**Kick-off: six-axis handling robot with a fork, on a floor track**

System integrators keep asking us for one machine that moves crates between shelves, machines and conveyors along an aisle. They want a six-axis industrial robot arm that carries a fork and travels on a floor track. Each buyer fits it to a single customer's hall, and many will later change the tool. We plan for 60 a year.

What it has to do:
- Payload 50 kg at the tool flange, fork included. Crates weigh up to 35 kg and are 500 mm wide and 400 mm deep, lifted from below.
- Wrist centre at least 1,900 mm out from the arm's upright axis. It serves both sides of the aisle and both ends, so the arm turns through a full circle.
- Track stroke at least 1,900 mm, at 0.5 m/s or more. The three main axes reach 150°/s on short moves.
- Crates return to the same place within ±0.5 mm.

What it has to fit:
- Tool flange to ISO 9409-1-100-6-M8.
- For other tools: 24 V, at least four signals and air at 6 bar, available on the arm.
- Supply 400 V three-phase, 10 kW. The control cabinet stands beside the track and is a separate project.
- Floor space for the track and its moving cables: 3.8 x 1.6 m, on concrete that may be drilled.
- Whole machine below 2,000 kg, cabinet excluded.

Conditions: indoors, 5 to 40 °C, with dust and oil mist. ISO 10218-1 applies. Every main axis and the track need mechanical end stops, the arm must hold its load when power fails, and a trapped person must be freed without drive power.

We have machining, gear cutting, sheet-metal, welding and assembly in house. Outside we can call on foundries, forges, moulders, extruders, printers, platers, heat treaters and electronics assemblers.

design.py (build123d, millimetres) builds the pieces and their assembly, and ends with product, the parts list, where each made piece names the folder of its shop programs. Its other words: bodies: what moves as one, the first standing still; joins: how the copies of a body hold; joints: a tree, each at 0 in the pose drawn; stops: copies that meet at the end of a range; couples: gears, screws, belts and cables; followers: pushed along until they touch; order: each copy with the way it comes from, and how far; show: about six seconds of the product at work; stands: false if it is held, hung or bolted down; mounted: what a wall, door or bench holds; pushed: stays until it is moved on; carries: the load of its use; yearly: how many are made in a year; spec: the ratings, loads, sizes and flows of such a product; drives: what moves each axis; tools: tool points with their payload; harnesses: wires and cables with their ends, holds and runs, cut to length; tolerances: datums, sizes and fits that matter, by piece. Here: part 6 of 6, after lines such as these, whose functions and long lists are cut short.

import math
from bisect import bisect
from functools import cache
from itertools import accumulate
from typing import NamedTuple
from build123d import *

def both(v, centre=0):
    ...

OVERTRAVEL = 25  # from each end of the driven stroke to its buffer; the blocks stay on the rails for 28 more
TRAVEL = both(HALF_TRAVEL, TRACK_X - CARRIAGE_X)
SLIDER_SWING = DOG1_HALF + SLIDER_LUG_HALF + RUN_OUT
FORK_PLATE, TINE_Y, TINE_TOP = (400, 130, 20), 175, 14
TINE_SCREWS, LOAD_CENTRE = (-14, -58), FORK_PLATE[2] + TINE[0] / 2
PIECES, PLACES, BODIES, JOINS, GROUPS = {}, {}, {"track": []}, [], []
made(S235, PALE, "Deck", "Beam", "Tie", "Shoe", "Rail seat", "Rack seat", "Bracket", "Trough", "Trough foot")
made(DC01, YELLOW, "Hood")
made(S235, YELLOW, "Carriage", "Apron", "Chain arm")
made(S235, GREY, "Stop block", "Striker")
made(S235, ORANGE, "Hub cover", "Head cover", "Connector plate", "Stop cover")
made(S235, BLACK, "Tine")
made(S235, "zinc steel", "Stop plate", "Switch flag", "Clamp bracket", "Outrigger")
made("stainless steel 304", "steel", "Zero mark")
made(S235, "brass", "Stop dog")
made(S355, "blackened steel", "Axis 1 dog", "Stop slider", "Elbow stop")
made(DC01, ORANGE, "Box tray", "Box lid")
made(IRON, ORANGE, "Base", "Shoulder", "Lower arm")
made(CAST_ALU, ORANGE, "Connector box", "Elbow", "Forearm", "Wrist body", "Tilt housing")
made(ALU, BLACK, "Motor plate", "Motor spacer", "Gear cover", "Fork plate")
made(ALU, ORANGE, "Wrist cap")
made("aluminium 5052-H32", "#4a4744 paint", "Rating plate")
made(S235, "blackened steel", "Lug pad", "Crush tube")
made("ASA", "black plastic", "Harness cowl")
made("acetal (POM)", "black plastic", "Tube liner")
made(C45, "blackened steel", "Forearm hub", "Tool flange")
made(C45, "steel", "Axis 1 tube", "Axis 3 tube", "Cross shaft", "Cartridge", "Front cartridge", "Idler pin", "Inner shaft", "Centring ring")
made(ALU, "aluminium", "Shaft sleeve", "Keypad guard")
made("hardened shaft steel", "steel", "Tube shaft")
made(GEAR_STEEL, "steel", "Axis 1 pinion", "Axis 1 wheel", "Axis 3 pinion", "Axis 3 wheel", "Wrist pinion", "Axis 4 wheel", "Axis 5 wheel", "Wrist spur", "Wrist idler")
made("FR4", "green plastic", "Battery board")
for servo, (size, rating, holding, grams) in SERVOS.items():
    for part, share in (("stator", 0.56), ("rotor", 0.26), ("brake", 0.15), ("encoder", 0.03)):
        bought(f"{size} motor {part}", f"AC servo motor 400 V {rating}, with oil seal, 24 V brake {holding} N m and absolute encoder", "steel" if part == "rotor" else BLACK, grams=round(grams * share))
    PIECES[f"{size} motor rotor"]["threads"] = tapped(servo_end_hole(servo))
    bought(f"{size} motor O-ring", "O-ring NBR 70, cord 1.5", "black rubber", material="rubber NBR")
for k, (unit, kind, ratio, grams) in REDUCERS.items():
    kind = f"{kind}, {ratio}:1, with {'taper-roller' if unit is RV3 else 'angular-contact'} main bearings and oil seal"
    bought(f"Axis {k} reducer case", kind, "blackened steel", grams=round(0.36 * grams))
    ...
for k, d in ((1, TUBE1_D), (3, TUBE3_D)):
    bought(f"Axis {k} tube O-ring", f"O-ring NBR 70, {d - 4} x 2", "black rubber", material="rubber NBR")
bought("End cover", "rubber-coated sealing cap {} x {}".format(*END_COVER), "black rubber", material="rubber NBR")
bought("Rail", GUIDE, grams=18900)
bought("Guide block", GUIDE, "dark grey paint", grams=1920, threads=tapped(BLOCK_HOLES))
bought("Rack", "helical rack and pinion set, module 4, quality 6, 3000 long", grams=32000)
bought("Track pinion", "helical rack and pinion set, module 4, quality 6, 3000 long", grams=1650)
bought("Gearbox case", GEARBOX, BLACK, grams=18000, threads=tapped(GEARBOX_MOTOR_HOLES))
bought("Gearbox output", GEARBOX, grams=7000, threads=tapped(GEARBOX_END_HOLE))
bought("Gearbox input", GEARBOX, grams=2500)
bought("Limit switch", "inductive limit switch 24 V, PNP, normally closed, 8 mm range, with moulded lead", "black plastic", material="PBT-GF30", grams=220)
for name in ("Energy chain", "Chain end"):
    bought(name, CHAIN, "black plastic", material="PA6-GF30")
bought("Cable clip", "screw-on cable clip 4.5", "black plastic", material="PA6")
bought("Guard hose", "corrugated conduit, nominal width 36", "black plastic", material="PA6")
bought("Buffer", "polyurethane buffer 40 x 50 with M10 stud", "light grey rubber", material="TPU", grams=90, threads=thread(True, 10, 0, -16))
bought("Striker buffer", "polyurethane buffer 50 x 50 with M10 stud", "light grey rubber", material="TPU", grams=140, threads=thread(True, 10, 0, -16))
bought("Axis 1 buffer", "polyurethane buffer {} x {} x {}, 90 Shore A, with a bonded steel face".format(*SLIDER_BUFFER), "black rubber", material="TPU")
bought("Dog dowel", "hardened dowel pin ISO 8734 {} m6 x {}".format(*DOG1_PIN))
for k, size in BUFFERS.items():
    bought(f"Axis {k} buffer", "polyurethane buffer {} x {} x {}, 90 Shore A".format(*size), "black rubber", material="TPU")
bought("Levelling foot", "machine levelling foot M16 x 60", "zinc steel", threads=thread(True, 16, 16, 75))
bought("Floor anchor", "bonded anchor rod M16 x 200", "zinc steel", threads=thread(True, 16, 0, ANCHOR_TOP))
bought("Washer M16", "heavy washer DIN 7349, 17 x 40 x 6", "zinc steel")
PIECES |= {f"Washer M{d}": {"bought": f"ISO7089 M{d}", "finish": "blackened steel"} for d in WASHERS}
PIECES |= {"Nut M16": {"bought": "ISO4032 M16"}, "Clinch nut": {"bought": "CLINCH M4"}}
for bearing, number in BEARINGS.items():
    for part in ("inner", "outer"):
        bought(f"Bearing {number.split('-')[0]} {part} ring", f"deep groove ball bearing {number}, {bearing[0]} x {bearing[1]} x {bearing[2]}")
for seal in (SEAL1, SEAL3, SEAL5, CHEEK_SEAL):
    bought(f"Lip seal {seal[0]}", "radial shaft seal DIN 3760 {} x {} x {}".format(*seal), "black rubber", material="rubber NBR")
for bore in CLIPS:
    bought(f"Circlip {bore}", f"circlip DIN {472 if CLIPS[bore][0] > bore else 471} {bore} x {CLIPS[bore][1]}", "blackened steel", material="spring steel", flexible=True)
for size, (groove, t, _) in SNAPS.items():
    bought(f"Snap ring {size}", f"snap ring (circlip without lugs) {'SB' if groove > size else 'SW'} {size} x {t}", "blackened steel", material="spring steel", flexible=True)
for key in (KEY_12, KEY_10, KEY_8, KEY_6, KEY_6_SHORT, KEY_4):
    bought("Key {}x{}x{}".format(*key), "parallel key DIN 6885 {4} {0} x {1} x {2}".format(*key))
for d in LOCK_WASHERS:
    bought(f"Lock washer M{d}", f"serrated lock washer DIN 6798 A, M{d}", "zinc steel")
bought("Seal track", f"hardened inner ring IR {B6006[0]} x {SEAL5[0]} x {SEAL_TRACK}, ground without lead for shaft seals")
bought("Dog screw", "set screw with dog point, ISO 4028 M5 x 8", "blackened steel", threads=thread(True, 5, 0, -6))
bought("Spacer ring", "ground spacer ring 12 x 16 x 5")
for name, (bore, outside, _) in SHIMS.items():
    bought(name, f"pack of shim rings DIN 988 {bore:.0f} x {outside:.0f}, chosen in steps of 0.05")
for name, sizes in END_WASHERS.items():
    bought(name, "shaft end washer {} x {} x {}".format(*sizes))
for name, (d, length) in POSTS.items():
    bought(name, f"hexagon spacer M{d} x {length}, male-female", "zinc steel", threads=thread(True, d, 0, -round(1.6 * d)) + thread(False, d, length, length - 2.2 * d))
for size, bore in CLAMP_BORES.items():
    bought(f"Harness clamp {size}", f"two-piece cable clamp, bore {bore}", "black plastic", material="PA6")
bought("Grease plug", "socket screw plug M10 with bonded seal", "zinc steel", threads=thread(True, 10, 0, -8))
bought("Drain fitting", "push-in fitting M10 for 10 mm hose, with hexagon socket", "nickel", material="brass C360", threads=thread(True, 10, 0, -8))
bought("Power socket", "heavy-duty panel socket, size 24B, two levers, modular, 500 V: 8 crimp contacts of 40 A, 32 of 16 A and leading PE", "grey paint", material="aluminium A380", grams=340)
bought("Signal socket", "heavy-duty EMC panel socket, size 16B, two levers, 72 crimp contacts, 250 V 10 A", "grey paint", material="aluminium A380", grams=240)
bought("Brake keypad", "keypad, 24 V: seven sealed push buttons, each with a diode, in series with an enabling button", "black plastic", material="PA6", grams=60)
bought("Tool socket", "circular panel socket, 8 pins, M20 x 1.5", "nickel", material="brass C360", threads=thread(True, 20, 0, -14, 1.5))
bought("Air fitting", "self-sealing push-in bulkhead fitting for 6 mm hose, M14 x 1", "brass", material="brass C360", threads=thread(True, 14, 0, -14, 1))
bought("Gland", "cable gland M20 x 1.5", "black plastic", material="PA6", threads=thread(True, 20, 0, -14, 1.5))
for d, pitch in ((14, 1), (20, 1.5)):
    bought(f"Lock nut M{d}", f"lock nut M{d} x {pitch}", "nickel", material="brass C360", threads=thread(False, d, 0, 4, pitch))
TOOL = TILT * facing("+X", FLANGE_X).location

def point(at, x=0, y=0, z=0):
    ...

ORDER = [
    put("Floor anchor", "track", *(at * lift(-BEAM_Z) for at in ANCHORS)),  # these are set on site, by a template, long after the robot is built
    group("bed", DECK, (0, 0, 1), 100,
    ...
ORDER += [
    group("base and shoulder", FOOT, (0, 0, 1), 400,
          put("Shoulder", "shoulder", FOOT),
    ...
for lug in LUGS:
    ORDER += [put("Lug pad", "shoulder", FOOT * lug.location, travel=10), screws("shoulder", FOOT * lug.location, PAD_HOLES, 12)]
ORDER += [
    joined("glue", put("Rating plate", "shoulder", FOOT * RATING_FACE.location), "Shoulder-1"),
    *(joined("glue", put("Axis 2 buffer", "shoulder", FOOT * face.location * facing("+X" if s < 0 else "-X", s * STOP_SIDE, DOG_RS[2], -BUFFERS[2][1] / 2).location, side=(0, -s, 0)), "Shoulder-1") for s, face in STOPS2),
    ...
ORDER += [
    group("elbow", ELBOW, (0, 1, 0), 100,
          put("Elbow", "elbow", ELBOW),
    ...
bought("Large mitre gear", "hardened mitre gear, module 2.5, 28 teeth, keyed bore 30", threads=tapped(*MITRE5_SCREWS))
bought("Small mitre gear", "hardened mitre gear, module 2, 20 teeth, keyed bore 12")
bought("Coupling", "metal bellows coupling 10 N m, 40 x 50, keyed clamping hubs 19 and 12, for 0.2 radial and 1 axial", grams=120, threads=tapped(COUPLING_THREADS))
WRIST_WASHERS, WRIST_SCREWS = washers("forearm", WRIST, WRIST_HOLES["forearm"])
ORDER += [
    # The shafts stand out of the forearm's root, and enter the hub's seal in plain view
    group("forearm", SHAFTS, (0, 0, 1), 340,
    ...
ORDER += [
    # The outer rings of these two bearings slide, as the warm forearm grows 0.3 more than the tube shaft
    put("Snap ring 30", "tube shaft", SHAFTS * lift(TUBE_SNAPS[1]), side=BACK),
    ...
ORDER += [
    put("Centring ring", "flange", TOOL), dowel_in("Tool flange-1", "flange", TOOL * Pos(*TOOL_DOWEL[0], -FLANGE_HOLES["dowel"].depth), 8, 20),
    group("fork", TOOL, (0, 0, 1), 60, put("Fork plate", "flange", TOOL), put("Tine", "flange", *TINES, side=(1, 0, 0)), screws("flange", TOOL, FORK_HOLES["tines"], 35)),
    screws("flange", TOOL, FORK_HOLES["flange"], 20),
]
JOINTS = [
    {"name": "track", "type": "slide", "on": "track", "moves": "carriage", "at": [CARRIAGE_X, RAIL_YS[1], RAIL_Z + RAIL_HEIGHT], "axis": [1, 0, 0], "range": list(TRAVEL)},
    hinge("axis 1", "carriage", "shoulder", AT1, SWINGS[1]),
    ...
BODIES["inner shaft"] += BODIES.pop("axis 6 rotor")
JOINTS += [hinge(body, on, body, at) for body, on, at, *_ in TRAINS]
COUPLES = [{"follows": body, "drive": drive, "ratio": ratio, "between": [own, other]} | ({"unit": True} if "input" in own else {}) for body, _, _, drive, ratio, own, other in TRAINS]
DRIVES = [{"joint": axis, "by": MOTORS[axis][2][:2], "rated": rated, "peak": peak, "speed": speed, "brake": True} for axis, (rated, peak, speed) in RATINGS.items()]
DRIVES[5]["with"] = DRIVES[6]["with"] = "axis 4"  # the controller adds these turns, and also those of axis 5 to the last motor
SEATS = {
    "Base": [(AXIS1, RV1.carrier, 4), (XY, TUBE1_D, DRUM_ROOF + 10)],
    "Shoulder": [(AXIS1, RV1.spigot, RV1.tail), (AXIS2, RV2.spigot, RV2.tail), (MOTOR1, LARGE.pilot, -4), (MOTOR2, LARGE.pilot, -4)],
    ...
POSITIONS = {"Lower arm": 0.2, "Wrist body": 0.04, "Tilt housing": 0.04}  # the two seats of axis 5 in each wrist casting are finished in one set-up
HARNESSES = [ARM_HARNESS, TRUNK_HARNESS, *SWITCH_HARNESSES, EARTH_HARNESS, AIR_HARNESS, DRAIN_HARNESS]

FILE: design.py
product = {
    "name": "Six-axis industrial robot arm with fork, on a floor track",
    "yearly": 60,
    "pieces": PIECES,
    "bodies": BODIES,
    "joins": JOINS,
    "joints": JOINTS,
    "stops": [{"joint": "track", "at": end + (2 * k - 1) * OVERTRAVEL, "between": ["Striker-1", f"Buffer-{k + 1}"]} for k, end in enumerate(TRAVEL)]
    + [{"joint": "stop slider", "at": end, "between": [f"Axis 1 buffer-{k + 1}", f"Crush tube-{k + 1}"]} for k, end in enumerate(both(SLIDER_SWING))],
    "followers": [{"joint": "stop slider", "between": ["Stop slider-1", "Axis 1 dog-1"], "pushed": True}],
    "couples": COUPLES,
    "drives": DRIVES,
    "tools": [{"on": "Fork plate-1", "at": point(TOOL, 0, TINE_TOP, LOAD_CENTRE), "payload_kg": 40}],  # 50 kg, of which the fork takes 10
    "carries": [{"on": ["Tine-1", "Tine-2"], "newtons": 400}],
    "tolerances": {name: {"general": "ISO 2768-mK", "features": [{"at": point(face.location, d / 2, 0, z), "size": "H7", "position": POSITIONS.get(name, 0.08), "ra": 1.6} for face, d, z in seats]} for name, seats in SEATS.items()},
    "harnesses": HARNESSES,
    "order": GROUPS + ORDER,
    "show": [
        {"move": {"track": 1100, "axis 1": -90}, "seconds": 2},
        {"move": {"axis 2": 24, "axis 3": -48, "axis 5": 24}, "seconds": 1},
        {"move": {"axis 2": 21, "axis 3": -50, "axis 5": 29}, "seconds": 0.5},
        {"move": {"axis 2": -6, "axis 3": -2, "axis 5": 8}, "seconds": 1},
        {"move": {"track": 300, "axis 1": 20, "axis 2": 25, "axis 3": -25, "axis 4": 23.2, "axis 5": -2.1, "axis 6": -12.1}, "seconds": 1.6},
        {"move": {"track": 0, "axis 1": 0, "axis 2": 0, "axis 3": 0, "axis 4": 0, "axis 5": 0, "axis 6": 0}, "seconds": 1},
    ],
    # The anchors' nuts press the levelling feet onto the floor; the floor screws of the trough's feet are left out
    "mounted": [f"{name}-{k + 1}" for name in ("Floor anchor", "Levelling foot", "Trough foot") for k in range(len(PLACES[name]))],
    "stands": False,
    "spec": {"grams": 1700000, "volts": 400, "watts": 10000, "mates": [["Tool flange-1", "PCD 100"]]},
}
